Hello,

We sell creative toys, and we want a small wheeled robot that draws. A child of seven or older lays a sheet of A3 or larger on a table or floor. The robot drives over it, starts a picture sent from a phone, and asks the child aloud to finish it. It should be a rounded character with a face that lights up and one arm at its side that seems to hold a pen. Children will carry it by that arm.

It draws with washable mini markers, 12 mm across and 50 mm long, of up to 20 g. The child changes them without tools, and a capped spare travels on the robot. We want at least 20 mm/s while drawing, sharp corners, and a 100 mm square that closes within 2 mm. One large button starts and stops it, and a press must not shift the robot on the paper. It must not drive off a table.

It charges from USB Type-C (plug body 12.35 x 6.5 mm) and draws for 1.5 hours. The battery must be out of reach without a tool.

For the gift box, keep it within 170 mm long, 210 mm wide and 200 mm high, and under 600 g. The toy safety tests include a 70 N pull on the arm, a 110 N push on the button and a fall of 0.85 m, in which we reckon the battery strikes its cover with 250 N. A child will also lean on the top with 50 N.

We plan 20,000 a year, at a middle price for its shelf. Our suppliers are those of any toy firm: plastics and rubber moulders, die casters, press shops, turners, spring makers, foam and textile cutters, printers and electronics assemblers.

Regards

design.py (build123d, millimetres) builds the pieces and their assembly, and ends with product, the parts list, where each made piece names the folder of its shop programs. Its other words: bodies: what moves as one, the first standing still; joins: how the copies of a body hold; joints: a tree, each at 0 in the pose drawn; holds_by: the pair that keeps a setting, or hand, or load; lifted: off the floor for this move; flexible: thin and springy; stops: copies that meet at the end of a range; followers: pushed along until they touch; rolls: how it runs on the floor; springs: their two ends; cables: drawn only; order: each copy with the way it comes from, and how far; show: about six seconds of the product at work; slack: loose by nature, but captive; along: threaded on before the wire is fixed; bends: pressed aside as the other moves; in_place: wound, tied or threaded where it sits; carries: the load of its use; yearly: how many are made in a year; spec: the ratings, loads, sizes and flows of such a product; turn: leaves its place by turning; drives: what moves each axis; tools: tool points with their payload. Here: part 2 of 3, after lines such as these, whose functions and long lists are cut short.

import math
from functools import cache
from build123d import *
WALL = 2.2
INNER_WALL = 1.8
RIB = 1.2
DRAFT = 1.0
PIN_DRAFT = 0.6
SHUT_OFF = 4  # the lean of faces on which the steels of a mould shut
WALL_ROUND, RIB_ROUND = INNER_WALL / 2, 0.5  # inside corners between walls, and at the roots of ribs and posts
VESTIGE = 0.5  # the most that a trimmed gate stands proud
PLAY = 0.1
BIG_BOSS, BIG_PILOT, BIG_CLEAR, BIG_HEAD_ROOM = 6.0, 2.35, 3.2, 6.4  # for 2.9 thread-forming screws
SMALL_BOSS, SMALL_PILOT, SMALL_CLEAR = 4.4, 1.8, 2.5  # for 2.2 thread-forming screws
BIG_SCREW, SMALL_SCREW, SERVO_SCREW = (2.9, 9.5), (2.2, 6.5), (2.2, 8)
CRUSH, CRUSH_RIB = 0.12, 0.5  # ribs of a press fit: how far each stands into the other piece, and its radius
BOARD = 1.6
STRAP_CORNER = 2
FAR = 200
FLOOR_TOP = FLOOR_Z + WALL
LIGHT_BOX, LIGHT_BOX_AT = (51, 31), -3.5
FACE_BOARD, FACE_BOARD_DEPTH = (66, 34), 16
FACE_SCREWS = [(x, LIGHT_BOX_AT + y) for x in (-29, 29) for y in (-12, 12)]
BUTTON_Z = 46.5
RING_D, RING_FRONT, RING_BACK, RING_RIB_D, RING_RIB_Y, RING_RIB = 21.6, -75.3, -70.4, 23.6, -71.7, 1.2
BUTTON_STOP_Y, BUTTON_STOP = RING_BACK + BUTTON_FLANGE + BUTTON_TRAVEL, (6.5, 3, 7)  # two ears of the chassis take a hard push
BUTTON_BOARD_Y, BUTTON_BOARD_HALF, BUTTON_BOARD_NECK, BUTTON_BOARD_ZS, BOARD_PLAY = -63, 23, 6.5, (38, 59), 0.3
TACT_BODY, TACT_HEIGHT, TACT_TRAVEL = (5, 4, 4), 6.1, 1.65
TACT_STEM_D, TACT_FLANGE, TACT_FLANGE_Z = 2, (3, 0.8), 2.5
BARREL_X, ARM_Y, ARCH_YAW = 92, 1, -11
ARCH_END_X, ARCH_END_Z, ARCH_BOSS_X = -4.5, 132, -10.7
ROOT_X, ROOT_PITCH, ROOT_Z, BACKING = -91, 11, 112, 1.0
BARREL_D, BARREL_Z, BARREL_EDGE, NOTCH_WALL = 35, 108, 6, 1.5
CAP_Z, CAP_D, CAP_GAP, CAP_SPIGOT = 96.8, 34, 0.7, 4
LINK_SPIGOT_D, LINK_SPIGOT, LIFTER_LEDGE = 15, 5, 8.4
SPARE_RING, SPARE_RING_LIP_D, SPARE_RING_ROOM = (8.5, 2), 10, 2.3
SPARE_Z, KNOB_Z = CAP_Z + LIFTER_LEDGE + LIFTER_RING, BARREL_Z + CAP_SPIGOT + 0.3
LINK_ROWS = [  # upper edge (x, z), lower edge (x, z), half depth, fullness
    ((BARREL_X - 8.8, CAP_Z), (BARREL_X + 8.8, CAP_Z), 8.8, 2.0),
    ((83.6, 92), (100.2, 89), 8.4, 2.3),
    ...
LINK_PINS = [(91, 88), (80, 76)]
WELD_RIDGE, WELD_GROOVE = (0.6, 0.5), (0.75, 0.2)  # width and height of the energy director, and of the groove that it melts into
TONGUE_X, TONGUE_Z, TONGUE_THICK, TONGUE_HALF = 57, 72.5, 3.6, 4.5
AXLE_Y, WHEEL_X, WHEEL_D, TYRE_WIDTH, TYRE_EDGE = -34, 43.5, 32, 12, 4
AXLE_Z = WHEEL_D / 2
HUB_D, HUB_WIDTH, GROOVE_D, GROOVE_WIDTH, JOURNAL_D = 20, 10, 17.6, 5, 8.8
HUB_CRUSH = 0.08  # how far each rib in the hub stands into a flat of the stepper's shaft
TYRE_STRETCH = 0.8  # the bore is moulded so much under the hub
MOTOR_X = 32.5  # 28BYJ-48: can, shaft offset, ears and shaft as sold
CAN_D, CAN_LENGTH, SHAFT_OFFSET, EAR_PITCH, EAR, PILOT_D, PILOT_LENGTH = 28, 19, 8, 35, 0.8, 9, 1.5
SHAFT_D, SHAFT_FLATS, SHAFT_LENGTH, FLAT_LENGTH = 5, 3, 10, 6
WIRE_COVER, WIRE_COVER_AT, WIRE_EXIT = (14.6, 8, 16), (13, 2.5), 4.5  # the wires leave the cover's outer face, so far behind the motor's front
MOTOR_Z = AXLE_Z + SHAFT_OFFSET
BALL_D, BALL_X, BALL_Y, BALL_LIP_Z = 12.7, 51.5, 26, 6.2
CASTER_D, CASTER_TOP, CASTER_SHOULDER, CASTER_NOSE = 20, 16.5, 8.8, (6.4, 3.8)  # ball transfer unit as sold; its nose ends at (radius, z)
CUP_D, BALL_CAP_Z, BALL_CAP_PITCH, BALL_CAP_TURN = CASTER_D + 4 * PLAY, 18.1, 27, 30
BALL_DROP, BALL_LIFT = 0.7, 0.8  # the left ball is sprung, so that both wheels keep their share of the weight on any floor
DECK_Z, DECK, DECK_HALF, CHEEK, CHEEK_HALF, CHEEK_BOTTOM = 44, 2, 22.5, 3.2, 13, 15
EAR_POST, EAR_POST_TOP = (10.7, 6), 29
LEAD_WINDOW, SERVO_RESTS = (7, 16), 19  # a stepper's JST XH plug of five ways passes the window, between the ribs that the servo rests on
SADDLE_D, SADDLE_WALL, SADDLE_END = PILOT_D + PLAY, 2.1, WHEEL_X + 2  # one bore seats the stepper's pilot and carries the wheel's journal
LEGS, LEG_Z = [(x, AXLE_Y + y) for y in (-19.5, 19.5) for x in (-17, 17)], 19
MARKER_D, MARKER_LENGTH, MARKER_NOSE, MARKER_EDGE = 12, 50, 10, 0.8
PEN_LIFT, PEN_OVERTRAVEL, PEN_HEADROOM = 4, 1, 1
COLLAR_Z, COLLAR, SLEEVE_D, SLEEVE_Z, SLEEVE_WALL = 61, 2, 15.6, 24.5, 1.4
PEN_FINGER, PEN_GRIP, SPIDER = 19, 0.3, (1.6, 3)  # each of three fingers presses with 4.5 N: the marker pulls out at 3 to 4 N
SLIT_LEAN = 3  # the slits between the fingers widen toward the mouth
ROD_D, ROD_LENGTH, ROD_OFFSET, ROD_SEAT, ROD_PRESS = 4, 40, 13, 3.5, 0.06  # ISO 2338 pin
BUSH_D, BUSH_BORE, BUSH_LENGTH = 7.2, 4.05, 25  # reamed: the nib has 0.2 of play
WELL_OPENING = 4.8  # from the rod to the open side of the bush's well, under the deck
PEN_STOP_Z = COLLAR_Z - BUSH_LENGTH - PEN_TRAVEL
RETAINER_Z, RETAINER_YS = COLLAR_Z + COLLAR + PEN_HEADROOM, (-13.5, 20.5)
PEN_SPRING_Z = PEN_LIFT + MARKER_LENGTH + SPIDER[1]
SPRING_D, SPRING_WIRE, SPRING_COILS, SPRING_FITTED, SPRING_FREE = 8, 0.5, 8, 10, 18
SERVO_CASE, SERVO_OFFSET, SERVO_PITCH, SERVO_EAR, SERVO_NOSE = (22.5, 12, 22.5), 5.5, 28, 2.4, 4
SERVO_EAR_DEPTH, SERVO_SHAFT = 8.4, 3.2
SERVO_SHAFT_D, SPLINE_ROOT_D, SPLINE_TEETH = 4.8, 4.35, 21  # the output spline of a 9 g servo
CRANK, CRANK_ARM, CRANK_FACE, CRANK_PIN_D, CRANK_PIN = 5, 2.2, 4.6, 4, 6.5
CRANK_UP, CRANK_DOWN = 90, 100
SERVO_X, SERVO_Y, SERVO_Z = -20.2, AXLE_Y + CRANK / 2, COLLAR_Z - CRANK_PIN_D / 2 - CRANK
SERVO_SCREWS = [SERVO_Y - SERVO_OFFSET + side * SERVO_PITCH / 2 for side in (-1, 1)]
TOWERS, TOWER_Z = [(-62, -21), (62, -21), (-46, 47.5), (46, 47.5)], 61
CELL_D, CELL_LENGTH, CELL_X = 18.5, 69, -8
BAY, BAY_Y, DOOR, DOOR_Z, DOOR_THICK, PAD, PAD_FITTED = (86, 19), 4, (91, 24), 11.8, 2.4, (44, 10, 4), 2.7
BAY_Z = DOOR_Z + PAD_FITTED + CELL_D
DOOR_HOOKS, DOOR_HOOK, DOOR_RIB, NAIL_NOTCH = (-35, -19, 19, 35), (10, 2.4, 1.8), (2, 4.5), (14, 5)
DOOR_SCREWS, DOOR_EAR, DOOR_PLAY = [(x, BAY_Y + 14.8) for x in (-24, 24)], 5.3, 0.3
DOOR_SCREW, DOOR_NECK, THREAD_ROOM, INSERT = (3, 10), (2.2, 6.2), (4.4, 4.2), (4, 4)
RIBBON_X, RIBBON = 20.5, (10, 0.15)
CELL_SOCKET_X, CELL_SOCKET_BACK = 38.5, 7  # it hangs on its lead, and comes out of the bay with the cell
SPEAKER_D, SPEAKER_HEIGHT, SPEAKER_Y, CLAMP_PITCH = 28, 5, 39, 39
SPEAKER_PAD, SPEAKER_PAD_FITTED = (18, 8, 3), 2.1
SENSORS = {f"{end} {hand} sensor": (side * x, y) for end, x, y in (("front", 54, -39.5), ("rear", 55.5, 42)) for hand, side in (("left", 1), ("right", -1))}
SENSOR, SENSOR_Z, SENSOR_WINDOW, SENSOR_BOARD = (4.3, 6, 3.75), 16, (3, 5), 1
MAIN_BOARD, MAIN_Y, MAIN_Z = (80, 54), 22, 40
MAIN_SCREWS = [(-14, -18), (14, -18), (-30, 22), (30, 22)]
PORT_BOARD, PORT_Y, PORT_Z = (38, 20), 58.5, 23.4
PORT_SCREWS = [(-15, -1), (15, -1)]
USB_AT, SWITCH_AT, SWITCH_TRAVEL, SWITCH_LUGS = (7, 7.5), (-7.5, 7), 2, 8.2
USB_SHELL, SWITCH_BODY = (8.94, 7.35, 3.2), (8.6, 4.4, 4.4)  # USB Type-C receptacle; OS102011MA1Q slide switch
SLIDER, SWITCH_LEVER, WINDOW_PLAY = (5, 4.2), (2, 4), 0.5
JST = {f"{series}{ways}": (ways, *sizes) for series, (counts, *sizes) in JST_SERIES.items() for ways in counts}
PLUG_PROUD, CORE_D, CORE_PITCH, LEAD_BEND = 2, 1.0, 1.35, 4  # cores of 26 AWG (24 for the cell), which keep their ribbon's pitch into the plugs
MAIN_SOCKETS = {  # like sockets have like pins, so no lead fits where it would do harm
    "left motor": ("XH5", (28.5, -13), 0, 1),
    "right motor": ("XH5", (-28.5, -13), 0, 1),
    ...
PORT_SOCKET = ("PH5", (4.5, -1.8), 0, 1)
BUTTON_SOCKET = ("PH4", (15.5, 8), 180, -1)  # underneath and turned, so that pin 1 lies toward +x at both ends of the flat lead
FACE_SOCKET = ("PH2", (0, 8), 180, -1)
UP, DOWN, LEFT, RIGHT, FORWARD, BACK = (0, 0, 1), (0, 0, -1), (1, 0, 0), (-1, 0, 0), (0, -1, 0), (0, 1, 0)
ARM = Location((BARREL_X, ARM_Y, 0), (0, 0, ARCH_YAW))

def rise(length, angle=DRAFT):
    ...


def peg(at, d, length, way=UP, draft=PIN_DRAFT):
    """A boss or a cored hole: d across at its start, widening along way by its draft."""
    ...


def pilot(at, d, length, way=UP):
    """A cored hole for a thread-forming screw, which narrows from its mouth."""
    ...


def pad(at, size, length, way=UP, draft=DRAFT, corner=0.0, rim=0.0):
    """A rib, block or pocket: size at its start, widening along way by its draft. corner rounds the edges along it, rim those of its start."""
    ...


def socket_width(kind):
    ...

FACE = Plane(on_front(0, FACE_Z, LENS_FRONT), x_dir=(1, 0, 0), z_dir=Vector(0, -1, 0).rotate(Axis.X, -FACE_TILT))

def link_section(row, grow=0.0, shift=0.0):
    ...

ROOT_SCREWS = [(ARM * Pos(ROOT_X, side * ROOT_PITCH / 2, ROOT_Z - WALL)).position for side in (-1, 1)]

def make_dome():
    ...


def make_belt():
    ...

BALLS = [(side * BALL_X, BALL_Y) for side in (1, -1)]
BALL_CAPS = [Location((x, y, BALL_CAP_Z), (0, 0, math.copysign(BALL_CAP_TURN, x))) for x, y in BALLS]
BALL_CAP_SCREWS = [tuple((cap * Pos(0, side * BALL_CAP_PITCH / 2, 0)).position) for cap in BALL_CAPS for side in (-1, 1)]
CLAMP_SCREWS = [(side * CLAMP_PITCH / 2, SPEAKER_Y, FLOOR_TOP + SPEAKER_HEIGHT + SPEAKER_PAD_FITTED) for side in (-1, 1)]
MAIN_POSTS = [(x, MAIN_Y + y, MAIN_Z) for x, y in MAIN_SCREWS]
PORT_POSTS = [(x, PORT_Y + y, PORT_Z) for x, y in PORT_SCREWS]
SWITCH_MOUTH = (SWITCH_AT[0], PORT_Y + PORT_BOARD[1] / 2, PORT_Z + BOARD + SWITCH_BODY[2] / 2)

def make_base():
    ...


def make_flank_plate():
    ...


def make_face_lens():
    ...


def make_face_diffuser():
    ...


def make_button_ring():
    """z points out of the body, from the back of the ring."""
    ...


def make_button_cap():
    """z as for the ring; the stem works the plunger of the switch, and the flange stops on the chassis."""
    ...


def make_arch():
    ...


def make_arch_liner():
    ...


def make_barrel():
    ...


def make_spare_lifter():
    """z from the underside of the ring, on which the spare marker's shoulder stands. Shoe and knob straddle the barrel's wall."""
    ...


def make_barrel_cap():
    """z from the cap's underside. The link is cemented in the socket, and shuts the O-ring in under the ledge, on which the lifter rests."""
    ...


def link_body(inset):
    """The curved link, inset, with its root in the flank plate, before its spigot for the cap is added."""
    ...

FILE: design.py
@cache
def link():
    top = (BARREL_X, ARM_Y, CAP_Z)
    with BuildPart() as room:
        add(link_body(INNER_WALL))
        with Locations((0, 0, CAP_Z)):
            Box(2 * FAR, 2 * FAR, 2 * INNER_WALL, mode=Mode.SUBTRACT)
        add([peg((BARREL_X, ARM_Y, CAP_Z - 3), LINK_SPIGOT_D - 3, LINK_SPIGOT + 1.5, draft=0), peg(top, SPARE_RING_LIP_D, 2 * LINK_SPIGOT, draft=0)])
    with BuildPart() as part:
        add([link_body(0), peg(top, LINK_SPIGOT_D, LINK_SPIGOT, draft=0)])
        for side in (-1, 1):
            add(pad((TONGUE_X + 4.5, ARM_Y, TONGUE_Z), (17, TONGUE_THICK), TONGUE_HALF, (0, side, 0), -DRAFT))
            split(bisect_by=Plane((BARREL_X, ARM_Y, CAP_Z + LINK_SPIGOT), z_dir=(0, -side * rise(1), -1)))
        add([room.part, peg((TONGUE_X, ARM_Y, TONGUE_Z - 3), BIG_CLEAR, 6, draft=0)], mode=Mode.SUBTRACT)
    return part.part


def weld_paths():
    """The middle of each wall that the seam cuts: back and belly of the link, both sides of its spigot, and its tongue."""
    walls = [[link_section(row, -INNER_WALL / 2) @ 0 for row in LINK_ROWS], []]
    for row, point in zip(LINK_ROWS, walls[0]):
        walls[1].append(Vector(row[0][0] + row[1][0], 2 * ARM_Y, row[0][1] + row[1][1]) - point)
    spigot = [[(BARREL_X + side * (LINK_SPIGOT_D - 1.5) / 2, ARM_Y, CAP_Z + z) for z in (0.5, LINK_SPIGOT - 0.5)] for side in (-1, 1)]
    tongue = [[(TONGUE_X + x, ARM_Y, TONGUE_Z) for x in ends] for ends in ((-3.6, -2), (2.2, 10))]
    return [Edge.make_spline(wall).trim(0.03, 0.98) for wall in walls] + [Edge.make_line(*ends) for ends in spigot + tongue]


def weld_beads(*section):
    """A section of (across, up from the seam), swept along the weld."""
    beads = []
    for path in weld_paths():
        across = Vector(BACK).cross(path % 0)
        beads.append(Solid.sweep(Face(Wire.make_polygon([path @ 0 + across * u + Vector(BACK) * v for u, v in section])), path))
    return beads


def weld_groove(grow=0.0):
    half, deep = WELD_GROOVE[0] / 2 + grow, WELD_GROOVE[1] + grow
    return weld_beads((-half, -PLAY), (half, -PLAY), (half, deep), (-half, deep))


def link_half(side):
    """Two dowels of the front half (side -1) locate it in the bosses of the rear half."""
    with BuildPart() as half:
        add(link())
        split(bisect_by=Plane((0, ARM_Y, 0), z_dir=(0, side, 0)))
        for x, z in LINK_PINS:
            add(peg((x, ARM_Y, z), 4, 12, (0, side, 0)) & link_body(INNER_WALL / 2))
            if side < 0:
                add(peg((x, ARM_Y, z), 1.8, 2.5, (0, 1, 0), -DRAFT))
            else:
                add(pilot((x, ARM_Y, z), 1.9, 5, BACK), mode=Mode.SUBTRACT)
    return half.part


def make_front_link():
    """The tip of its energy director stands into the floor of the rear half's groove, which it fills as it melts."""
    half, high = WELD_RIDGE[0] / 2, WELD_RIDGE[1]
    with BuildPart() as link_front:
        add(link_half(-1))
        add(weld_beads((-half, -PLAY), (half, -PLAY), (half, 0), (0, high), (-half, 0)))
    return link_front.part


def make_rear_link():
    with BuildPart() as link_rear:
        add(link_half(1))
        add(weld_groove(), mode=Mode.SUBTRACT)
    return link_rear.part


# ================================================================ wheels: z along the axle, outward, from the middle of the tread
def shaft_section(less=0.0):
    with BuildSketch() as sketch:
        Circle((SHAFT_D - less) / 2)
        Rectangle(SHAFT_D + 1, SHAFT_FLATS - less, mode=Mode.INTERSECT)
    return sketch.sketch


def make_wheel():
    rim, groove, half, journal = HUB_D / 2, GROOVE_D / 2, HUB_WIDTH / 2, JOURNAL_D / 2
    face = MOTOR_X - WHEEL_X
    inner, end = face + PILOT_LENGTH + 0.3, face + SHAFT_LENGTH
    with BuildPart() as wheel:
        with BuildSketch(Plane.XZ):
            Polygon(
                (0, half - 0.6), (rim - 2.6, half - 0.6), (rim - 2, half), (rim - 0.4, half), (rim, half - 0.4),
                (rim, GROOVE_WIDTH / 2), (groove, GROOVE_WIDTH / 2), (groove, -GROOVE_WIDTH / 2), (rim, -GROOVE_WIDTH / 2), (rim, -half + 0.4),
                (rim - 0.4, -half), (groove - 1.4, -half), (groove - 1.5, half - 2.6), (journal, half - 2.6), (journal - rise(half - 2.6 - inner, 0.5), inner), (0, inner), align=None)
        revolve(axis=Axis.Z)
        add([peg((0, 0, end - FLAT_LENGTH), SHAFT_D + 0.1, 3, DOWN, 5), pilot((0, 0, end), SHAFT_FLATS - 0.4, half - 2.6 - end)], mode=Mode.SUBTRACT)
        with BuildSketch(Plane.XY.offset(end)):  # four ribs crush on the two flats of the stepper's shaft
            add(shaft_section(-0.04))
            with GridLocations(2, SHAFT_FLATS + 2 * (CRUSH_RIB - HUB_CRUSH), 2, 2):
                Circle(CRUSH_RIB, mode=Mode.SUBTRACT)
        extrude(amount=-FLAT_LENGTH, mode=Mode.SUBTRACT)
    return wheel.part


def make_tyre():
    """The bore is drawn as moulded and the tread as it stands stretched on the hub."""
    bore = HUB_D - TYRE_STRETCH
    with BuildPart() as tyre:
        with BuildSketch(Plane.XZ) as section:
            with Locations((bore / 2, 0)):
                Rectangle((WHEEL_D - bore) / 2, TYRE_WIDTH, align=(Align.MIN, Align.CENTER))
            fillet(section.vertices().group_by(Axis.X)[-1], TYRE_EDGE)
            fillet(section.vertices().group_by(Axis.X)[0], 0.8)
            with Locations(((GROOVE_D - TYRE_STRETCH) / 2, 0)):
                Rectangle(2, GROOVE_WIDTH, align=(Align.MIN, Align.CENTER))
        revolve(axis=Axis.Z)
    return tyre.part


def cap_blank(lift):
    """z from the rim of the base's cup. Its spigot stops the ball's housing after it has risen by lift."""
    spigot = BALL_CAP_Z - CASTER_TOP - lift
    with BuildPart() as cap:
        with BuildSketch():
            Circle(CUP_D / 2 + 1.4)
            SlotCenterToCenter(BALL_CAP_PITCH, 7, rotation=90)
            with GridLocations(0, BALL_CAP_PITCH, 1, 2):
                Circle(SMALL_CLEAR / 2, mode=Mode.SUBTRACT)
        extrude(amount=INNER_WALL)
        add(peg((0, 0, 0), CUP_D - PLAY, spigot, DOWN, -10) - peg((0, 0, 0), CUP_D - 3.4, spigot, DOWN, 10))
    return cap.part


def make_ball_cap():
    """It holds the right ball's housing down on the lip of its cup."""
    return cap_blank(PLAY / 2)


def make_spring_cap():
    """The left ball's spring stands in the tube; under a hand's weight the housing stops on the spigot."""
    top = CASTER_TOP - BALL_CAP_Z + SPRING_FITTED
    with BuildPart() as cap:
        add([cap_blank(BALL_LIFT), peg((0, 0, top + 1.6), SPRING_D + 3.7, top, DOWN)])
        add(peg((0, 0, top), SPRING_D + 0.5, top, DOWN), mode=Mode.SUBTRACT)
    return cap.part


# ================================================================ chassis and pen lift
EARS = [AXLE_Y + side * EAR_PITCH / 2 for side in (-1, 1)]
EAR_X = MOTOR_X - EAR
RETAINER_POSTS = [(0, AXLE_Y + y, RETAINER_Z) for y in RETAINER_YS]
ROD_Y = AXLE_Y + ROD_OFFSET
SERVO_LUG_X, SERVO_LUG = SERVO_X - SERVO_EAR_DEPTH, 6
CHEEK_FACE = Plane((MOTOR_X + PLAY / 2, 0, MOTOR_Z + CAN_D / 2), z_dir=(1, 0, rise(1, PIN_DRAFT)))


def saddle_slot(grow):
    """Open downward, so that the stepper's pilot slides up into it."""
    with BuildPart() as slot:
        with BuildSketch(Plane.YZ.offset(MOTOR_X - 1)):
            with Locations((AXLE_Y, AXLE_Z - 5)):
                SlotCenterToCenter(10, SADDLE_D + 2 * grow, rotation=90)
        extrude(amount=SADDLE_END - MOTOR_X + 2)
    return slot.part


def post_pockets(grow):
    """The side core hollows the posts over their screws, and cores the screws' holes."""
    top, length = DECK_Z - DECK - 0.5, EAR_POST[0] + EAR + CHEEK - 1.5 + grow
    size = (EAR_POST[1] - 3.2 + 2 * grow, top - EAR_POST_TOP - 1.8 + 2 * grow)
    pockets = [pad((MOTOR_X + CHEEK - length, y, top - size[1] / 2 + grow), size, length + 1, LEFT, PIN_DRAFT) for y in EARS]
    return pockets + [pilot((EAR_X, y, MOTOR_Z), BIG_PILOT + 2 * grow, BIG_SCREW[1] + grow, RIGHT) for y in EARS]


def cheek():
    """The left stepper's seat: its ears are screwed to two posts. The saddle reaches into the wheel, and carries its journal over the tread."""
    under, foot = DECK_Z - DECK, MOTOR_Z - EAR_POST[1] / 2
    ear_room = Solid.make_box(CHEEK, 2 * DECK_HALF, EAR_POST_TOP, Plane((EAR_X, AXLE_Y - DECK_HALF, 0)))
    with BuildPart() as part:
        with BuildSketch(Plane.YZ.offset(MOTOR_X)):
            with Locations((AXLE_Y, 0)):
                outline = [(DECK_HALF, under), (DECK_HALF, EAR_POST_TOP), (CHEEK_HALF, EAR_POST_TOP), (CHEEK_HALF, MOTOR_Z - 4), (SADDLE_D / 2 + 3.5, CHEEK_BOTTOM)]
                Polygon(*[(-y, z) for y, z in outline], *outline[::-1], align=None)
        extrude(amount=CHEEK)
        split(bisect_by=CHEEK_FACE)
        add(peg((SADDLE_END, AXLE_Y, AXLE_Z), SADDLE_D + 2 * SADDLE_WALL, SADDLE_END - MOTOR_X - 1, RIGHT).split(Plane.XY.offset(AXLE_Z)))
        fillet(part.edges(Select.NEW).filter_by(GeomType.CIRCLE), WALL_ROUND)
        add([pad((EAR_X - EAR_POST[0] / 2 + 1, y, foot), (EAR_POST[0] + 2, EAR_POST[1]), under - foot, draft=PIN_DRAFT) - ear_room for y in EARS])
        add([saddle_slot(0), *post_pockets(0)], mode=Mode.SUBTRACT)
    return part.part


def chassis_sockets(grow):
    """What is cored from above: the hollow legs, and the well of the pen's bush with the seat of its rod."""
    return [
        *(peg((x, y, LEG_Z + INNER_WALL - grow), BIG_HEAD_ROOM + 2 * grow, 30) for x, y in LEGS),
        peg((0, ROD_Y, PEN_STOP_Z - grow), BUSH_D + 0.8 + 2 * grow, 20),
        peg((0, ROD_Y, PEN_STOP_Z - ROD_SEAT - grow), ROD_D - ROD_PRESS + 2 * grow, ROD_SEAT + 1, draft=0),
    ]


def well_front(back=0.0):
    """The bush's well opens toward the pen in this plane, which leans so that the steels can shut in it."""
    return Plane((0, ROD_Y - WELL_OPENING + back, DECK_Z - DECK), z_dir=Vector(BACK).rotate(Axis.X, SHUT_OFF))


def well_slot(grow=0.0):
    """The sleeve's web runs in it."""
    return pad((0, ROD_Y - 4, PEN_STOP_Z - grow), (5 + grow, 4), 14, draft=PIN_DRAFT)


def make_chassis():
    slot_y, under = BUTTON_BOARD_Y + BOARD / 2, DECK_Z - DECK
    stop_x, stop_y = BUTTON_BOARD_NECK + 0.3 + BUTTON_STOP[0] / 2, BUTTON_STOP_Y + BUTTON_STOP[1] / 2
    with BuildPart() as chassis:
        with BuildSketch(Plane.XY.offset(under)):
            with Locations((0, AXLE_Y)):
                Rectangle(2 * (MOTOR_X + CHEEK), 2 * DECK_HALF)
            with Locations(*LEGS, RETAINER_POSTS[1][:2]):
                Circle(5.6)
            with Locations(*[(side * (BUTTON_BOARD_NECK + BUTTON_BOARD_HALF + 3) / 2, slot_y + 2.3) for side in (-1, 1)]):
                RectangleRounded(BUTTON_BOARD_HALF - BUTTON_BOARD_NECK + 2.4, 10, 1)
            with Locations(*[(side * stop_x, stop_y + 1) for side in (-1, 1)]):
                Rectangle(BUTTON_STOP[0], BUTTON_STOP[1] + 2)
            with Locations((0, SERVO_Y - SERVO_OFFSET)), GridLocations(2 * (MOTOR_X - WIRE_EXIT), 0, 2, 1):
                RectangleRounded(*LEAD_WINDOW, 1.5, mode=Mode.SUBTRACT)
        extrude(amount=DECK)
        add([peg((x, y, LEG_Z - 1), BIG_HEAD_ROOM + 2.8, DECK_Z - LEG_Z) for x, y in LEGS])
        fillet(chassis.edges(Select.NEW), RIB_ROUND)
        add(peg((0, ROD_Y, PEN_STOP_Z - 1.6), BUSH_D + 3.8, under - PEN_STOP_Z + 2).split(well_front()))
        fillet(chassis.edges(Select.LAST).filter_by(GeomType.CIRCLE).group_by(Axis.Z)[-1], WALL_ROUND)
        add([cheek(), cheek().mirror(Plane.YZ), peg((0, ROD_Y, PEN_STOP_Z - ROD_SEAT - 1.2), ROD_D + 3.4, ROD_SEAT)])
        for side in (-1, 1):  # where a cheek's inner face meets the deck and its two posts
            fillet(chassis.edges().filter_by_position(Axis.X, side * MOTOR_X - PLAY, side * MOTOR_X + PLAY).filter_by_position(Axis.Z, EAR_POST_TOP + 1, DECK_Z)
                   .filter_by_position(Axis.Y, EARS[0], EARS[1]), WALL_ROUND)
        add([peg(at, SMALL_BOSS, RETAINER_Z - DECK_Z, DOWN) for at in RETAINER_POSTS])
        add([pad((SERVO_LUG_X + SERVO_LUG / 2 + 0.05, y, SERVO_Z + 3), (SERVO_LUG, SMALL_BOSS), SERVO_Z + 3 - DECK_Z, DOWN, PIN_DRAFT) for y in SERVO_SCREWS])
        seat = SERVO_Z - SERVO_CASE[1] / 2 - PLAY / 2
        add([pad((SERVO_LUG_X - 1, SERVO_Y - SERVO_OFFSET + side * SERVO_RESTS / 2, seat), (10, RIB), seat - DECK_Z, DOWN) for side in (-1, 1)])  # the servo rests on them, over the stepper's lead
        for side in (-1, 1):  # slots for the button board
            add(pad((side * BUTTON_BOARD_HALF, slot_y, DECK_Z + 11), (4.2, 4.6), 11, DOWN, PIN_DRAFT))
            add(pad((side * (BUTTON_BOARD_HALF - 0.5), slot_y + 7, DECK_Z + 9), (1.6, 10), 9, DOWN, PIN_DRAFT))  # a gusset takes the push on the switch
            add(pad((side * (BUTTON_BOARD_HALF + BOARD_PLAY - 2), slot_y, DECK_Z), (4, BOARD + BOARD_PLAY), 12, draft=PIN_DRAFT), mode=Mode.SUBTRACT)
            add(pad((side * stop_x, stop_y, DECK_Z), BUTTON_STOP[:2], BUTTON_STOP[2], draft=-PIN_DRAFT))
            add(pad((BUTTON_SOCKET[1][0] + side * 3.4, AXLE_Y, DECK_Z + 13), (1.4, 8), 13, DOWN, PIN_DRAFT))  # a channel keeps the button's lead off the pen
        add(chassis_sockets(0), mode=Mode.SUBTRACT)
        add([peg((0, AXLE_Y, SLEEVE_Z), SLEEVE_D + 0.8, 21), well_slot()], mode=Mode.SUBTRACT)
        add(peg((0, ROD_Y, PEN_STOP_Z - 0.4), ROD_D - ROD_PRESS, 0.4, draft=40), mode=Mode.SUBTRACT)
        add([peg((x, y, LEG_Z), BIG_BOSS + 2 * PLAY, 1, DOWN, 10) for x, y in LEGS] + [peg((x, y, LEG_Z), BIG_CLEAR, 2, draft=0) for x, y in LEGS], mode=Mode.SUBTRACT)
        add([pilot(at, SMALL_PILOT, 12.5, DOWN) for at in RETAINER_POSTS], mode=Mode.SUBTRACT)
        add([peg((SERVO_LUG_X - 1, y, SERVO_Z), SMALL_PILOT, SERVO_LUG + 2, (1, 0, 0), 0) for y in SERVO_SCREWS], mode=Mode.SUBTRACT)
    return chassis.part


SPIDER_TURNS = (90, 210, 330)
MARKER_END = PEN_LIFT + MARKER_LENGTH - COLLAR_Z


def sleeve_blades(grow=0.0):
    """The core's three blades, which reach up between the fingers to the underside of the spider. The cavity's pins shut on their leaning flanks."""
    reach, tip, root = SLEEVE_D / 2 - SLEEVE_WALL + grow, SLEEVE_Z - COLLAR_Z - 1, SLEEVE_Z - COLLAR_Z + PEN_FINGER
    with BuildPart() as blade:
        add([peg((0, 0, MARKER_END + grow), 2 * reach, MARKER_END - tip, DOWN, PIN_DRAFT), peg((0, 0, root + grow), SLEEVE_D + 0.4, root - tip, DOWN, PIN_DRAFT)])
        add(pad((SLEEVE_D / 2, 0, MARKER_END + grow), (SLEEVE_D, SPIDER[0] + 2 * PLAY + 2 * grow), MARKER_END - tip, DOWN, SLIT_LEAN), mode=Mode.INTERSECT)
    return [blade.part.rotate(Axis.Z, turn) for turn in SPIDER_TURNS]


def moulded_pen_sleeve():
    """z from the underside of the collar. Three sprung fingers grip the marker at the mouth, and the spider's slopes centre its end.
    The bush runs on the rod, the fork keys it on a post, and the crank lifts the tab."""
    length, bore, seat = COLLAR_Z - SLEEVE_Z, SLEEVE_D / 2 - SLEEVE_WALL, PEN_SPRING_Z - COLLAR_Z
    web = length - PEN_FINGER - 0.5
    with BuildPart() as arm:
        with BuildSketch(Plane.XZ):
            end, inside = MARKER_D / 2 - MARKER_EDGE, SPRING_D / 2 - SPRING_WIRE - 0.2
            Polygon((0, MARKER_END), (end, MARKER_END), (bore + 0.4, MARKER_END + end - bore - 0.4), (bore + 0.4, seat), (inside, seat), (inside - 0.4, seat + 2), (0, seat + 2), align=None)
        extrude(amount=SPIDER[0], both=True)
        add(pad((0, 0, MARKER_END - 2), (20, SPIDER[0]), 10, draft=-PIN_DRAFT), mode=Mode.INTERSECT)
    with BuildPart() as bead:
        with BuildSketch(Plane.XZ), Locations((MARKER_D / 2 - PEN_GRIP, -length)):
            Polygon((0.8, 0), (0.4, 0), (0, 0.8), (0.01, 1.6), (0.8, 4), align=None)
        extrude(amount=1, both=True)
    with BuildPart() as sleeve:
        with BuildSketch():
            Circle(SLEEVE_D / 2 + 1)
            with Locations((SERVO_X + CRANK_FACE + 2, 0)):
                Rectangle(8, CRANK + CRANK_PIN_D, align=(Align.MIN, Align.CENTER))
            Rectangle(SMALL_BOSS + 4.6, 2 - RETAINER_YS[0], align=(Align.CENTER, Align.MAX))
            with Locations((0, ROD_OFFSET / 2)):
                SlotCenterToCenter(ROD_OFFSET, BUSH_D + 0.4, rotation=90)
            with Locations((0, RETAINER_YS[0] - 1.5)):
                SlotCenterToCenter(4, SMALL_BOSS + 3 * PLAY, rotation=90, mode=Mode.SUBTRACT)
        extrude(amount=COLLAR)
        add([peg((0, 0, 0), SLEEVE_D, length, DOWN, -PIN_DRAFT), peg((0, ROD_OFFSET, 0), BUSH_D, BUSH_LENGTH, DOWN, -PIN_DRAFT)])
        add(pad((0, ROD_OFFSET - 4.3, 0), (3, 4), web, DOWN, -PIN_DRAFT))
        add(peg((0, 0, COLLAR), 2 * bore, length + COLLAR, DOWN, -PIN_DRAFT), mode=Mode.SUBTRACT)
        add(sleeve_blades(), mode=Mode.SUBTRACT)
        add([arm.part.rotate(Axis.Z, turn) for turn in SPIDER_TURNS])
        add([bead.part.rotate(Axis.Z, turn + 60) for turn in SPIDER_TURNS])
        add([peg((0, ROD_OFFSET, -BUSH_LENGTH / 2), BUSH_BORE - 0.8, BUSH_LENGTH, way) for way in (UP, DOWN)], mode=Mode.SUBTRACT)
    return sleeve.part


def make_pen_sleeve():
    with BuildPart() as sleeve:
        add(moulded_pen_sleeve())
        with Locations((0, ROD_OFFSET, COLLAR)):
            CounterSinkHole(BUSH_BORE / 2, BUSH_BORE / 2 + 0.4, BUSH_LENGTH + COLLAR, 90)
    return sleeve.part


def make_pen_retainer():
    """It carries the spring's cup and the upper seat of the rod."""
    cup = PEN_SPRING_Z + SPRING_FITTED - RETAINER_Z
    with BuildPart() as retainer:
        with BuildSketch():
            with Locations((0, sum(RETAINER_YS) / 2)):
                SlotCenterToCenter(RETAINER_YS[1] - RETAINER_YS[0], 8, rotation=90)
            Circle(SLEEVE_D / 2)
            with Locations(*[(0, y) for y in RETAINER_YS]):
                Circle(SMALL_CLEAR / 2, mode=Mode.SUBTRACT)
        extrude(amount=INNER_WALL)
        add([peg((0, 0, cup + 1.6), SPRING_D + 3.7, cup, DOWN, DRAFT), peg((0, ROD_OFFSET, ROD_SEAT + 1.4), ROD_D + 3.4, ROD_SEAT, DOWN, DRAFT)])
        add([peg((0, 0, cup), SPRING_D + 0.5, cup, DOWN, DRAFT), peg((0, ROD_OFFSET, 0), ROD_D - ROD_PRESS, ROD_SEAT + 2 * PLAY, draft=0)], mode=Mode.SUBTRACT)
        add(peg((0, ROD_OFFSET, 0.4), ROD_D - ROD_PRESS, 0.4, DOWN, 40), mode=Mode.SUBTRACT)
    return retainer.part


def make_spring():
    with BuildPart() as spring:
        with BuildSketch():
            Circle(SPRING_D / 2)
            Circle(SPRING_D / 2 - SPRING_WIRE, mode=Mode.SUBTRACT)
        extrude(amount=SPRING_FITTED)
    return spring.part


def servo_shaft_section(more=0.0):
    """The servo's spline."""
    radii = [(SERVO_SHAFT_D + more) / 2, (SPLINE_ROOT_D + more) / 2] * SPLINE_TEETH
    with BuildSketch() as sketch:
        Polygon(*[Vector(radius, 0).rotate(Axis.Z, 180 * k / SPLINE_TEETH) for k, radius in enumerate(radii)], align=None)
    return sketch.sketch


def make_pen_crank():
    """z along the servo's shaft from its nose, x along the arm."""
    with BuildPart() as crank:
        with BuildSketch(Plane.XY.offset(CRANK_FACE - CRANK_ARM)):
            Circle(4)
            with Locations((CRANK / 2, 0)):
                SlotCenterToCenter(CRANK, CRANK_PIN_D + 1.6)
        extrude(amount=CRANK_ARM)
        add([peg((0, 0, 0.4), 8, 2, draft=0), peg((CRANK, 0, CRANK_FACE), CRANK_PIN_D + 0.02, CRANK_PIN, draft=-PIN_DRAFT)])
        extrude(servo_shaft_section(0.04), amount=SERVO_SHAFT, mode=Mode.SUBTRACT)
        add([peg((0, 0, 0), 2.2, CRANK_FACE, draft=0), peg((0, 0, 0.8), SPLINE_ROOT_D - 0.1, 0.4, DOWN, 45)], mode=Mode.SUBTRACT)
        add(pilot((CRANK + 0.2, 0, CRANK_FACE - CRANK_ARM), 1.6, 5), mode=Mode.SUBTRACT)
    return crank.part

# ================================================================ small parts in the base
def cell_door(hole):
    """z from the roof of its recess. Four hooks carry the front edge and two captive screws the rear; two ribs enter the bay beside the pad."""
    width, reach, thick = DOOR_HOOK
    front = BAY_Y - DOOR[1] / 2 + DOOR_PLAY
    with BuildPart() as door:
        with BuildSketch():
            with Locations((0, BAY_Y)):
                RectangleRounded(DOOR[0] - 2 * (VESTIGE + PLAY), DOOR[1] - 2 * DOOR_PLAY, 4 - DOOR_PLAY)  # its ends leave room for the gate
            with Locations(*DOOR_SCREWS):
                Circle(DOOR_EAR - DOOR_PLAY)
        extrude(amount=-DOOR_THICK)
        chamfer(door.edges().group_by(Axis.Z)[0], 0.5)
        add([pad((x, front - reach / 2 + 0.5, 0), (width, reach + 1), thick, DOWN, -5) for x in DOOR_HOOKS])
        add([pad((0, BAY_Y + side * (BAY[1] - DOOR_RIB[0] - 1.4) / 2, 0), (BAY[0] - 6, DOOR_RIB[0]), DOOR_RIB[1], draft=-DRAFT) for side in (-1, 1)])
        add([peg((x, y, 0), hole, DOOR_THICK, DOWN, 0) for x, y in DOOR_SCREWS], mode=Mode.SUBTRACT)
    return door.part


def make_cell_door():
    return cell_door(DOOR_SCREW[0])


def cushion(size):
    """Self-adhesive foam, drawn as cut: it is squeezed by a quarter to a third."""
    with BuildPart() as part:
        with BuildSketch():
            RectangleRounded(size[0], size[1], STRAP_CORNER)
        extrude(amount=size[2])
    return part.part


def make_cell_pad():
    return cushion(PAD)


def make_speaker_pad():
    return cushion(SPEAKER_PAD)


def strap(pitch, width, hole, thick):
    with BuildPart() as part:
        with BuildSketch():
            RectangleRounded(pitch + width, width, STRAP_CORNER)
            with GridLocations(pitch, 0, 2, 1):
                Circle(hole / 2, mode=Mode.SUBTRACT)
        extrude(amount=thick)
    return part.part


def make_speaker_clamp():
    return strap(CLAMP_PITCH, 8, SMALL_CLEAR, INNER_WALL)


def make_backing_plate():
    return strap(ROOT_PITCH, 9, BIG_CLEAR, BACKING)


def make_slider():
    """z outward from the back of its flange; four ribs crush on the switch's lever, and the flange is wider than the window."""
    with BuildPart() as slider:
        with BuildSketch():
            RectangleRounded(11.2, 6.2, 1)
        extrude(amount=1.4)
        add(pad((0, 0, 7.3), SLIDER, 6.3, DOWN, corner=1))
        with BuildSketch():
            Rectangle(SWITCH_LEVER[0] + PLAY, SWITCH_LEVER[0] + PLAY)
            with PolarLocations(SWITCH_LEVER[0] / 2 + CRUSH_RIB - CRUSH, 4):
                Circle(CRUSH_RIB, mode=Mode.SUBTRACT)
        extrude(amount=SWITCH_LEVER[1], mode=Mode.SUBTRACT)
    return slider.part


# ================================================================ bare boards
def board(size, holes, corner=2):
    with BuildPart() as part:
        with BuildSketch():
            RectangleRounded(*size, corner)
            with Locations(*holes):
                Circle(SMALL_CLEAR / 2, mode=Mode.SUBTRACT)
        extrude(amount=BOARD)
    return part.part


def make_main_board():
    return board(MAIN_BOARD, MAIN_SCREWS)


def make_port_board():
    with BuildPart() as part:
        add(board(PORT_BOARD, PORT_SCREWS, 3))
        with Locations(SWITCH_AT), GridLocations(SWITCH_LUGS, 0, 2, 1):
            Hole(0.75)
    return part.part


FACE_BOARD_HOLES = [(x, y - LIGHT_BOX_AT) for x, y in FACE_SCREWS]


def make_face_board():
    return board(FACE_BOARD, FACE_BOARD_HOLES)


def make_button_board():
    """Its shoulders stand on the deck; the origin is behind the button."""
    low, shoulder, top = (z - BUTTON_Z for z in (BUTTON_BOARD_ZS[0], DECK_Z, BUTTON_BOARD_ZS[1]))
    with BuildPart() as part:
        with BuildSketch() as sketch:
            half = [(BUTTON_BOARD_NECK - 0.5, low), (BUTTON_BOARD_NECK - 0.5, shoulder), (BUTTON_BOARD_HALF, shoulder), (BUTTON_BOARD_HALF, top)]
            Polygon(*half, *[(-x, y) for x, y in half[::-1]], align=None)
            fillet(sketch.vertices(), 0.8)
        extrude(amount=BOARD)
    return part.part


# ================================================================ bought parts
BASE_UP, HANGING = (Align.CENTER, Align.CENTER, Align.MIN), (Align.CENTER, Align.CENTER, Align.MAX)


def tapping_screw(d, length):
    head, high = 0.95 * d, 0.83 * d
    with BuildPart() as screw:
        with BuildSketch(Plane.XZ):
            Polygon((0, -length), (0.1 * d, -length), (d / 2, 0.8 * d - length), (d / 2, 0), (head, 0), (head, 0.58 * high), (0.62 * d, high), (0, high), align=None)
        revolve(axis=Axis.Z)
        add(cross_recess(d, high), mode=Mode.SUBTRACT)
    return screw.part


def cross_recess(d, top):
    return [pad((0, 0, top), size, 0.45 * d, DOWN, 0) for size in ((d, 0.22 * d), (0.22 * d, d))]


def pan_screw(d, length, head, high):
    with BuildPart() as screw:
        Cylinder(head / 2, high, align=BASE_UP)
        fillet(screw.edges().sort_by(Axis.Z)[-1], high / 2)
        Cylinder(d / 2, length, align=HANGING)
        add(cross_recess(d, high), mode=Mode.SUBTRACT)
    return screw.part


def make_door_screw():
    with BuildPart() as screw:
        add(pan_screw(*DOOR_SCREW, 5.6, 2.4))
        add(peg((0, 0, 0), DOOR_SCREW[0] + 1, DOOR_NECK[1], DOWN, 0) - peg((0, 0, 0), *DOOR_NECK, DOWN, 0), mode=Mode.SUBTRACT)
    return screw.part


def make_insert():
    with BuildPart() as insert:
        Cylinder(INSERT[0] / 2, INSERT[1], align=HANGING)
        Hole(DOOR_SCREW[0] / 2)
    return insert.part


def make_guide_rod():
    with BuildPart() as rod:
        Cylinder(ROD_D / 2, ROD_LENGTH, align=BASE_UP)
        chamfer(rod.edges().filter_by(GeomType.CIRCLE), 0.4)
    return rod.part


def make_ball_housing():
    """z from the floor. The ball rolls on a bed of small balls, which stays undrawn."""
    with BuildPart() as housing:
        with BuildSketch(Plane.XZ):
            Polygon((0, CASTER_NOSE[1]), CASTER_NOSE, (CASTER_D / 2, CASTER_SHOULDER), (CASTER_D / 2, CASTER_TOP), (0, CASTER_TOP), align=None)
        revolve(axis=Axis.Z)
        with Locations((0, 0, BALL_D / 2)):
            Sphere(BALL_D / 2 + PLAY / 2, mode=Mode.SUBTRACT)
    return housing.part


def make_cell_ribbon():
    """From the cell's axis. It is stuck to the bay's front wall and laid round the cell, which a pull on its tail lifts out."""
    radius, wall = CELL_D / 2 + RIBBON[1], BAY[1] / 2 + rise(CELL_D / 2) - 0.02
    with BuildPart() as ribbon:
        with BuildSketch(Plane.YZ):
            with BuildLine():
                for r, w in ((radius, wall), (radius - RIBBON[1], wall - RIBBON[1])):
                    Line((-w - rise(7), -7), (-w, 0))
                    ThreePointArc((-w, 0), (-r * math.sin(math.pi / 4) + (r - w) / 2, r * math.cos(math.pi / 4)), (0, r))
                    ThreePointArc((0, r), (r, 0), (0, -r))
                    Line((0, -r), (-6.5, -r))
                Line((-wall - rise(7), -7), (RIBBON[1] - wall - rise(7), -7))
                Line((-6.5, -radius), (-6.5, RIBBON[1] - radius))
            make_face()
        extrude(amount=RIBBON[0] / 2, both=True)
    return ribbon.part


def make_stepper():
    """z along the shaft from the front face, y toward the middle of the can."""
    with BuildPart() as stepper:
        with Locations((0, SHAFT_OFFSET)):
            Cylinder(CAN_D / 2, CAN_LENGTH, align=HANGING)
        with BuildSketch():
            with Locations((0, SHAFT_OFFSET)):
                SlotCenterToCenter(EAR_PITCH, 7)
                with GridLocations(EAR_PITCH, 0, 2, 1):
                    Circle(2.1, mode=Mode.SUBTRACT)
        extrude(amount=-EAR)
        with Locations((0, SHAFT_OFFSET + WIRE_COVER_AT[0], -WIRE_COVER_AT[1])):
            Box(*WIRE_COVER, align=HANGING)
        Cylinder(PILOT_D / 2, PILOT_LENGTH, align=BASE_UP)
        Cylinder(SHAFT_D / 2 + 0.03, 12, mode=Mode.SUBTRACT)
    return stepper.part


def make_stepper_shaft():
    with BuildPart() as shaft:
        add(peg((0, 0, -6), SHAFT_D, 6 + SHAFT_LENGTH - FLAT_LENGTH, draft=0))
        extrude(shaft_section(), amount=SHAFT_LENGTH)
    return shaft.part


def make_servo():
    """z along the shaft from the nose, x toward the middle of the case."""
    with BuildPart() as servo:
        with Locations((SERVO_OFFSET, 0, -SERVO_NOSE)):
            Box(*SERVO_CASE, align=HANGING)
        with BuildSketch():
            Circle(5.7)
            with Locations((6, 0)):
                Circle(2.8)
        extrude(amount=-SERVO_NOSE)
        with BuildSketch(Plane.XY.offset(-SERVO_EAR_DEPTH)):
            with Locations((SERVO_OFFSET, 0)):
                Rectangle(SERVO_PITCH + 4.4, SERVO_CASE[1])
                with GridLocations(SERVO_PITCH, 0, 2, 1):
                    Circle(1.2, mode=Mode.SUBTRACT)
        extrude(amount=-SERVO_EAR)
        Cylinder(SERVO_SHAFT_D / 2 + 0.03, SERVO_NOSE, align=HANGING, mode=Mode.SUBTRACT)
    return servo.part


def make_servo_output():
    with BuildPart() as output:
        Cylinder(SERVO_SHAFT_D / 2, SERVO_NOSE, align=HANGING)
        extrude(servo_shaft_section(), amount=SERVO_SHAFT)
        add(peg((0, 0, SERVO_SHAFT), 2, 6, DOWN, 0), mode=Mode.SUBTRACT)
    return output.part


def marker(nose):
    """z up from the shoulder of its barrel; nose is the outline of nib or cap from there down."""
    length = MARKER_LENGTH - MARKER_NOSE
    with BuildPart() as part:
        with BuildSketch(Plane.XZ):
            Polygon(*nose[::-1], (MARKER_D / 2, 0), (MARKER_D / 2, length - MARKER_EDGE), (MARKER_D / 2 - MARKER_EDGE, length), (0, length), align=None)
        revolve(axis=Axis.Z)
    return part.part


def make_marker():
    return marker([(4, 0), (2.4, -6), (1.8, -6), (0.4, -MARKER_NOSE), (0, -MARKER_NOSE)])


def make_spare_marker():
    return marker([(4.6, 0), (4.2, 0.4 - MARKER_NOSE), (3.2, -MARKER_NOSE - 0.6), (0, -MARKER_NOSE - 0.6)])


def make_cell():
    with BuildPart() as cell:
        Cylinder(CELL_D / 2, CELL_LENGTH)
        fillet(cell.edges().filter_by(GeomType.CIRCLE), 1)
    return cell.part


def make_speaker():
    radius = SPEAKER_D / 2
    with BuildPart() as speaker:
        with BuildSketch(Plane.XZ):
            Polygon((0, 1), (radius - 1.5, 0.6), (radius - 1.5, 0), (radius, 0), (radius, 2.2), (8, 3.2), (7.5, SPEAKER_HEIGHT), (0, SPEAKER_HEIGHT), align=None)
        revolve(axis=Axis.Z)
    return speaker.part


def make_edge_sensor():
    """The origin is on the face of the reflex pair, which looks down; its board lies on top."""
    with BuildPart() as sensor:
        Box(*SENSOR, align=BASE_UP)
        with Locations((0, 0, SENSOR[2])):
            Box(SENSOR[0] + 1.4, SENSOR[1] + 1.4, SENSOR_BOARD, align=BASE_UP)
    return sensor.part


def plug_body(kind, play):
    depth, height = JST[kind][3:]
    with BuildPart() as part:
        with Locations((0, 0, 1.2)):
            Box(socket_width(kind) - 1.1 + play, depth - 1.1 + play, height - 1.2 + PLUG_PROUD, align=BASE_UP)
        with Locations((0, 0.4 - depth / 2, 3)):  # the key
            Box(1.6 + play, 0.8 + play, height - 3 + PLUG_PROUD, align=BASE_UP)
    return part.part


def make_socket(kind):
    with BuildPart() as socket:
        Box(socket_width(kind), *JST[kind][3:], align=BASE_UP)
        add(plug_body(kind, 0.04), mode=Mode.SUBTRACT)
    return socket.part


def make_cell_socket():
    """The wire-to-wire kind, whose housing is longer behind."""
    with BuildPart() as socket:
        add(make_socket("XH3"))
        Box(socket_width("XH3"), JST["XH3"][3], CELL_SOCKET_BACK, align=HANGING)
    return socket.part


def make_plug(kind):
    return plug_body(kind, 0)


def make_usb_socket():
    """USB Type-C: the mouth, 8.34 x 2.56, faces +y."""
    width, length, height = USB_SHELL
    with BuildPart() as usb:
        with BuildSketch(Plane.XZ.offset(-length / 2)):
            with Locations((0, height / 2)):
                RectangleRounded(width, height, 1.3)
        extrude(amount=length)
        with BuildSketch(Plane.XZ.offset(-length / 2)):
            with Locations((0, height / 2)):
                RectangleRounded(8.34, 2.56, 1.1)
                Rectangle(6.69, 0.7, mode=Mode.SUBTRACT)
        extrude(amount=6.2, mode=Mode.SUBTRACT)
    return usb.part


def switch_slide(travel, play):
    with BuildPart() as part:
        with Locations((0, 0, SWITCH_BODY[2] / 2)):
            Box(4.4 + travel, 2.4 + play, 3 + play)
            Box(SWITCH_LEVER[0] + travel + 2 * play, SWITCH_BODY[1] / 2 + SWITCH_LEVER[1], SWITCH_LEVER[0] + play, align=(Align.CENTER, Align.MIN, Align.CENTER))
    return part.part


def make_power_switch():
    with BuildPart() as switch:
        Box(*SWITCH_BODY, align=BASE_UP)
        add(switch_slide(SWITCH_TRAVEL, PLAY), mode=Mode.SUBTRACT)
    return switch.part


def make_switch_lever():
    return switch_slide(0, 0)


def make_tact_switch():
    with BuildPart() as switch:
        Box(*TACT_BODY, align=BASE_UP)
        add(peg((0, 0, TACT_FLANGE_Z - TACT_TRAVEL), TACT_FLANGE[0] + PLAY, TACT_FLANGE[1] + TACT_TRAVEL, draft=0), mode=Mode.SUBTRACT)
        add(peg((0, 0, TACT_FLANGE_Z), TACT_STEM_D + PLAY, TACT_BODY[2], draft=0), mode=Mode.SUBTRACT)
    return switch.part


def make_tact_plunger():
    with BuildPart() as plunger:
        add([peg((0, 0, TACT_FLANGE_Z), *TACT_FLANGE, draft=0), peg((0, 0, TACT_FLANGE_Z), TACT_STEM_D, TACT_HEIGHT - TACT_FLANGE_Z, draft=0)])
        chamfer(plunger.edges().sort_by(Axis.Z)[-1], 0.2)
    return plunger.part


# ================================================================ places
def facing(at, way, across=None):
    return Plane(at, x_dir=across, z_dir=way).location


def on_board(place, socket):
    _, (x, y), turn, side = socket
    return place * Location((x, y, BOARD if side > 0 else 0), (0, 0, turn)) * Rot(0, 0 if side > 0 else 180, 0)


MAIN = Location((0, MAIN_Y, MAIN_Z))
PORT = Location((0, PORT_Y, PORT_Z))
FACE_BOARD_PLACE = FACE.location * Pos(0, LIGHT_BOX_AT, -FACE_BOARD_DEPTH - BOARD)
BUTTON_BOARD_PLACE = Location((0, BUTTON_BOARD_Y + BOARD, BUTTON_Z), (90, 0, 0))
SOCKETS = {name: (socket[0], on_board(MAIN, socket)) for name, socket in MAIN_SOCKETS.items()} | {
    "port board": (PORT_SOCKET[0], on_board(PORT, PORT_SOCKET)),
    "button board": (BUTTON_SOCKET[0], on_board(BUTTON_BOARD_PLACE, BUTTON_SOCKET)),
    "face board": (FACE_SOCKET[0], on_board(FACE_BOARD_PLACE, FACE_SOCKET)),
}
CELL_SOCKET = facing((CELL_SOCKET_X, BAY_Y, BAY_Z - CELL_SOCKET_BACK), DOWN, BACK)
BIG_SCREWS = {
    "tower": [facing((x, y, TOWER_Z - INNER_WALL), DOWN) for x, y in TOWERS],
    "leg": [facing((x, y, LEG_Z + INNER_WALL), UP) for x, y in LEGS],
    "root": [facing(at - Vector(0, 0, BACKING), DOWN) for at in ROOT_SCREWS],
    "link": [facing((TONGUE_X, ARM_Y, TONGUE_Z - TONGUE_THICK / 2), DOWN)],
    "barrel": [ARM * facing((ARCH_BOSS_X, 0, ARCH_END_Z - NOTCH_WALL), DOWN)],
    "left stepper": [facing((MOTOR_X, y, MOTOR_Z), LEFT) for y in EARS],
    "right stepper": [facing((-MOTOR_X, y, MOTOR_Z), RIGHT) for y in EARS],
}
SMALL_SCREWS = {
    "ball cap": [Pos(x, y, z + INNER_WALL) for x, y, z in BALL_CAP_SCREWS],
    "clamp": [Pos(x, y, z + INNER_WALL) for x, y, z in CLAMP_SCREWS],
    "main": [Pos(x, y, z + BOARD) for x, y, z in MAIN_POSTS],
    "port": [Pos(x, y, z + BOARD) for x, y, z in PORT_POSTS],
    "retainer": [Pos(x, y, z + INNER_WALL) for x, y, z in RETAINER_POSTS],
    "face": [FACE_BOARD_PLACE * facing((x, y, 0), DOWN) for x, y in FACE_BOARD_HOLES],
}

if __name__ == "__main__":
    motors = [facing((side * MOTOR_X, AXLE_Y, AXLE_Z), (side, 0, 0), (0, side, 0)) for side in (1, -1)]
    wheels = [motor * Pos(0, 0, WHEEL_X - MOTOR_X) for motor in motors]
    servo = facing((SERVO_X, SERVO_Y, SERVO_Z), (1, 0, 0), (0, -1, 0))
    crank = servo * Rot(0, 0, -CRANK_UP)
    button = Location((0, RING_BACK, BUTTON_Z), (90, 0, 0))
    switch = PORT * Pos(*SWITCH_AT, BOARD)
    slider = facing((SWITCH_MOUTH[0] + SWITCH_TRAVEL / 2, SWITCH_MOUTH[1] + 0.2, SWITCH_MOUTH[2]), (0, 1, 0), (1, 0, 0))
    stepper, stepper_shaft, wheel, tyre, sensor = make_stepper(), make_stepper_shaft(), make_wheel(), make_tyre(), make_edge_sensor()
    ball, ball_housing, spring, door_screw, insert = Sphere(BALL_D / 2), make_ball_housing(), make_spring(), make_door_screw(), make_insert()
    big_screw, small_screw, servo_screw = tapping_screw(*BIG_SCREW), tapping_screw(*SMALL_SCREW), tapping_screw(*SERVO_SCREW)
    sockets, plugs = {kind: make_socket(kind) for kind in JST}, {kind: make_plug(kind) for kind in JST}

    def copies(pieces, kind):
        return [place * pieces[kind] for its_kind, place in SOCKETS.values() if its_kind == kind]

    assembly = Compound(children=[
        Location() * make_base(),  # Base-1
        Location() * make_belt(),  # Belt-1
        Location() * make_dome(),  # Dome-1
        Location() * make_flank_plate(),  # Flank plate-1
        FACE.location * make_face_lens(),  # Face lens-1
        FACE.location * make_face_diffuser(),  # Face diffuser-1
        FACE_BOARD_PLACE * make_face_board(),  # Face board-1
        button * make_button_ring(),  # Button ring-1
        button * make_button_cap(),  # Button cap-1
        BUTTON_BOARD_PLACE * make_button_board(),  # Button board-1
        BUTTON_BOARD_PLACE * Pos(0, 0, BOARD) * make_tact_switch(),  # Tact switch-1
        BUTTON_BOARD_PLACE * Pos(0, 0, BOARD) * make_tact_plunger(),  # Tact plunger-1
        ARM * make_arch(),  # Arch-1
        ARM * make_arch_liner(),  # Arch liner-1
        ARM * Location((ROOT_X, 0, ROOT_Z - WALL - BACKING), (0, 0, 90)) * make_backing_plate(),  # Backing plate-1
        ARM * make_barrel(),  # Barrel-1
        Location((BARREL_X, ARM_Y, CAP_Z)) * make_barrel_cap(),  # Barrel cap-1
        Location() * make_front_link(),  # Front link-1
        Location() * make_rear_link(),  # Rear link-1
        ARM * Pos(0, 0, CAP_Z + LIFTER_LEDGE) * make_spare_lifter(),  # Spare lifter-1
        ARM * Pos(0, 0, CAP_Z + LINK_SPIGOT + SPARE_RING[1] / 2) * Torus(sum(SPARE_RING) / 2, SPARE_RING[1] / 2),  # Spare ring-1
        ARM * Pos(0, 0, SPARE_Z) * make_spare_marker(),  # Spare marker-1
        Location() * make_chassis(),  # Chassis-1
        *[place * stepper for place in motors],  # Stepper
        *[place * stepper_shaft for place in motors],  # Stepper shaft
        *[place * wheel for place in wheels],  # Wheel
        *[place * tyre for place in wheels],  # Tyre
        *[Location((x, y, BALL_D / 2)) * ball for x, y in BALLS],  # Ball
        *[Location((x, y, 0)) * ball_housing for x, y in BALLS],  # Ball housing
        Location((*BALLS[0], CASTER_TOP)) * spring,  # Spring-1
        BALL_CAPS[0] * make_spring_cap(),  # Spring cap-1
        BALL_CAPS[1] * make_ball_cap(),  # Ball cap-1
        servo * make_servo(),  # Servo-1
        *[facing((SERVO_LUG_X - SERVO_EAR, y, SERVO_Z), (-1, 0, 0)) * servo_screw for y in SERVO_SCREWS],  # Servo screw
        crank * make_servo_output(),  # Servo output-1
        crank * make_pen_crank(),  # Pen crank-1
        crank * Pos(0, 0, CRANK_FACE) * pan_screw(2, 6, 4, 1.6),  # Crank screw-1
        Location((0, ROD_Y, PEN_STOP_Z - ROD_SEAT)) * make_guide_rod(),  # Guide rod-1
        Location((0, AXLE_Y, COLLAR_Z)) * make_pen_sleeve(),  # Pen sleeve-1
        Location((0, AXLE_Y, PEN_LIFT + MARKER_NOSE)) * make_marker(),  # Marker-1
        Location((0, AXLE_Y, PEN_SPRING_Z)) * spring,  # Spring-2
        Location((0, AXLE_Y, RETAINER_Z)) * make_pen_retainer(),  # Pen retainer-1
        Location((CELL_X, BAY_Y, BAY_Z - CELL_D / 2), (0, 90, 0)) * make_cell(),  # Cell-1
        Location((CELL_X, BAY_Y, DOOR_Z)) * make_cell_pad(),  # Cell pad-1
        Location((RIBBON_X, BAY_Y, BAY_Z - CELL_D / 2)) * make_cell_ribbon(),  # Cell ribbon-1
        CELL_SOCKET * make_cell_socket(),  # Cell socket-1
        CELL_SOCKET * plugs["XH3"],  # Cell plug-1
        Location((0, 0, DOOR_Z)) * make_cell_door(),  # Cell door-1
        *[facing((x, y, DOOR_Z - DOOR_THICK), DOWN) * door_screw for x, y in DOOR_SCREWS],  # Door screw
        *[facing((x, y, DOOR_Z + THREAD_ROOM[1]), DOWN) * insert for x, y in DOOR_SCREWS],  # Door insert
        Location((0, SPEAKER_Y, FLOOR_TOP)) * make_speaker(),  # Speaker-1
        Location((0, SPEAKER_Y, CLAMP_SCREWS[0][2])) * make_speaker_clamp(),  # Speaker clamp-1
        facing((0, SPEAKER_Y, CLAMP_SCREWS[0][2]), DOWN, (1, 0, 0)) * make_speaker_pad(),  # Speaker pad-1
        *[Location((*at, SENSOR_Z)) * sensor for at in SENSORS.values()],  # Edge sensor
        MAIN * make_main_board(),  # Main board-1
        PORT * make_port_board(),  # Port board-1
        PORT * Pos(*USB_AT, BOARD) * make_usb_socket(),  # USB socket-1
        switch * make_power_switch(),  # Power switch-1
        switch * Pos(SWITCH_TRAVEL / 2, 0, 0) * make_switch_lever(),  # Switch lever-1
        slider * make_slider(),  # Slider-1
        *copies(sockets, "XH3"),  # XH3 socket
        *copies(plugs, "XH3"),  # XH3 plug
        *copies(sockets, "XH5"),  # XH5 socket
        *copies(plugs, "XH5"),  # XH5 plug
        *copies(sockets, "PH2"),  # PH2 socket
        *copies(plugs, "PH2"),  # PH2 plug
        *copies(sockets, "PH3"),  # PH3 socket
        *copies(plugs, "PH3"),  # PH3 plug
        *copies(sockets, "PH4"),  # PH4 socket
        *copies(plugs, "PH4"),  # PH4 plug
        *copies(sockets, "PH5"),  # PH5 socket
        *copies(plugs, "PH5"),  # PH5 plug
        *copies(sockets, "ZH2"),  # ZH2 socket
        *copies(plugs, "ZH2"),  # ZH2 plug
        *copies(sockets, "ZH3"),  # ZH3 socket
        *copies(plugs, "ZH3"),  # ZH3 plug
        *[place * big_screw for places in BIG_SCREWS.values() for place in places],  # Big screw
        *[place * small_screw for places in SMALL_SCREWS.values() for place in places],  # Small screw
    ])


# ================================================================ product
def screws(where):
    """The names of the screws of one place."""
    piece, table = ("Big screw", BIG_SCREWS) if where in BIG_SCREWS else ("Small screw", SMALL_SCREWS)
    uses = [use for use, places in table.items() for _ in places]
    return [f"{piece}-{k + 1}" for k, use in enumerate(uses) if use == where]


def connector(name):
    """The names of a socket and of its plug."""
    kind = SOCKETS[name][0]
    number = [other for other, (its_kind, _) in SOCKETS.items() if its_kind == kind].index(name) + 1
    return [f"{kind} socket-{number}", f"{kind} plug-{number}"]


def from_plug(name, length):
    """A lead's start in a plug, and its first corner."""
    kind, place = SOCKETS[name]
    return [(place * Pos(0, 0, JST[kind][4] + PLUG_PROUD + more)).position for more in (0, length)]


def to_plug(name, length):
    return from_plug(name, length)[::-1]


def lead(colours, *corners, across=LEFT):
    """A ribbon with a core of each colour, in a row along across. Each runs straight between its corners and round them at LEAD_BEND."""
    corners, row = [Vector(corner) for corner in corners], Vector(across)
    ways = [(b - a).normalized() for a, b in zip(corners, corners[1:])]
    points = [(corners[0], ways[0], row)]
    for corner, before, after in zip(corners[1:], ways, ways[1:]):
        reach, shift = rise(LEAD_BEND, before.get_angle(after) / 2), row
        if abs(after.dot(row)) > 0.99:  # it turns edgewise
            row = -before * after.dot(row)
            shift += row
        points += [(corner - before * reach, before, shift), (corner + after * reach, after, shift)]
    points.append((corners[-1], ways[-1], row))
    steps = [CORE_PITCH * (k - (len(colours) - 1) / 2) for k in range(len(colours))]
    return [{"d": CORE_D, "finish": f"{colour} plastic", "through": [["body", tuple(at + shift * step), tuple(way)] for at, way, shift in points]} for colour, step in zip(colours, steps)]


def motor_lead(hand, side):
    """Forward outside the cheek, in over the deck, and down through its window into the top of the stepper's wire cover."""
    start, z, x = from_plug(f"{hand} motor", 9.5), DECK_Z + 2, side * (MOTOR_X - WIRE_EXIT)
    way = [(start[1].X, -6, start[1].Z), (side * 42, -18, z), (side * 42, AXLE_Y, z), (x, AXLE_Y, z), (x, AXLE_Y, MOTOR_Z + WIRE_COVER_AT[0] + WIRE_COVER[1] / 2)]
    return lead(["red", "orange", "yellow", "#e58fb5", "blue"], *start, *way)


def sensor_lead(name):
    """Outward over the board's edge, and down onto the sensor."""
    (x, y), start, front = SENSORS[name], from_plug(name, 6), name.startswith("front")
    way = [(x, start[1].Y, start[1].Z)] * front + [(x, y, start[1].Z), (x, y, SENSOR_Z + SENSOR[2] + SENSOR_BOARD)]
    return lead(["black", "red", "white"], *start, *way, across=LEFT if front else BACK)


def moulded(folder, finish, material="ABS"):
    return {"folder": folder, "material": material, "finish": f"{finish} plastic"}


def put(names, way=UP, travel=60):
    return {"put": [names] if isinstance(names, str) else names, "from": tuple(way), "travel": travel}


def plug_in(*names):
    return put([connector(name)[1] for name in names], SOCKETS[names[0]][1].z_axis.direction, 12)
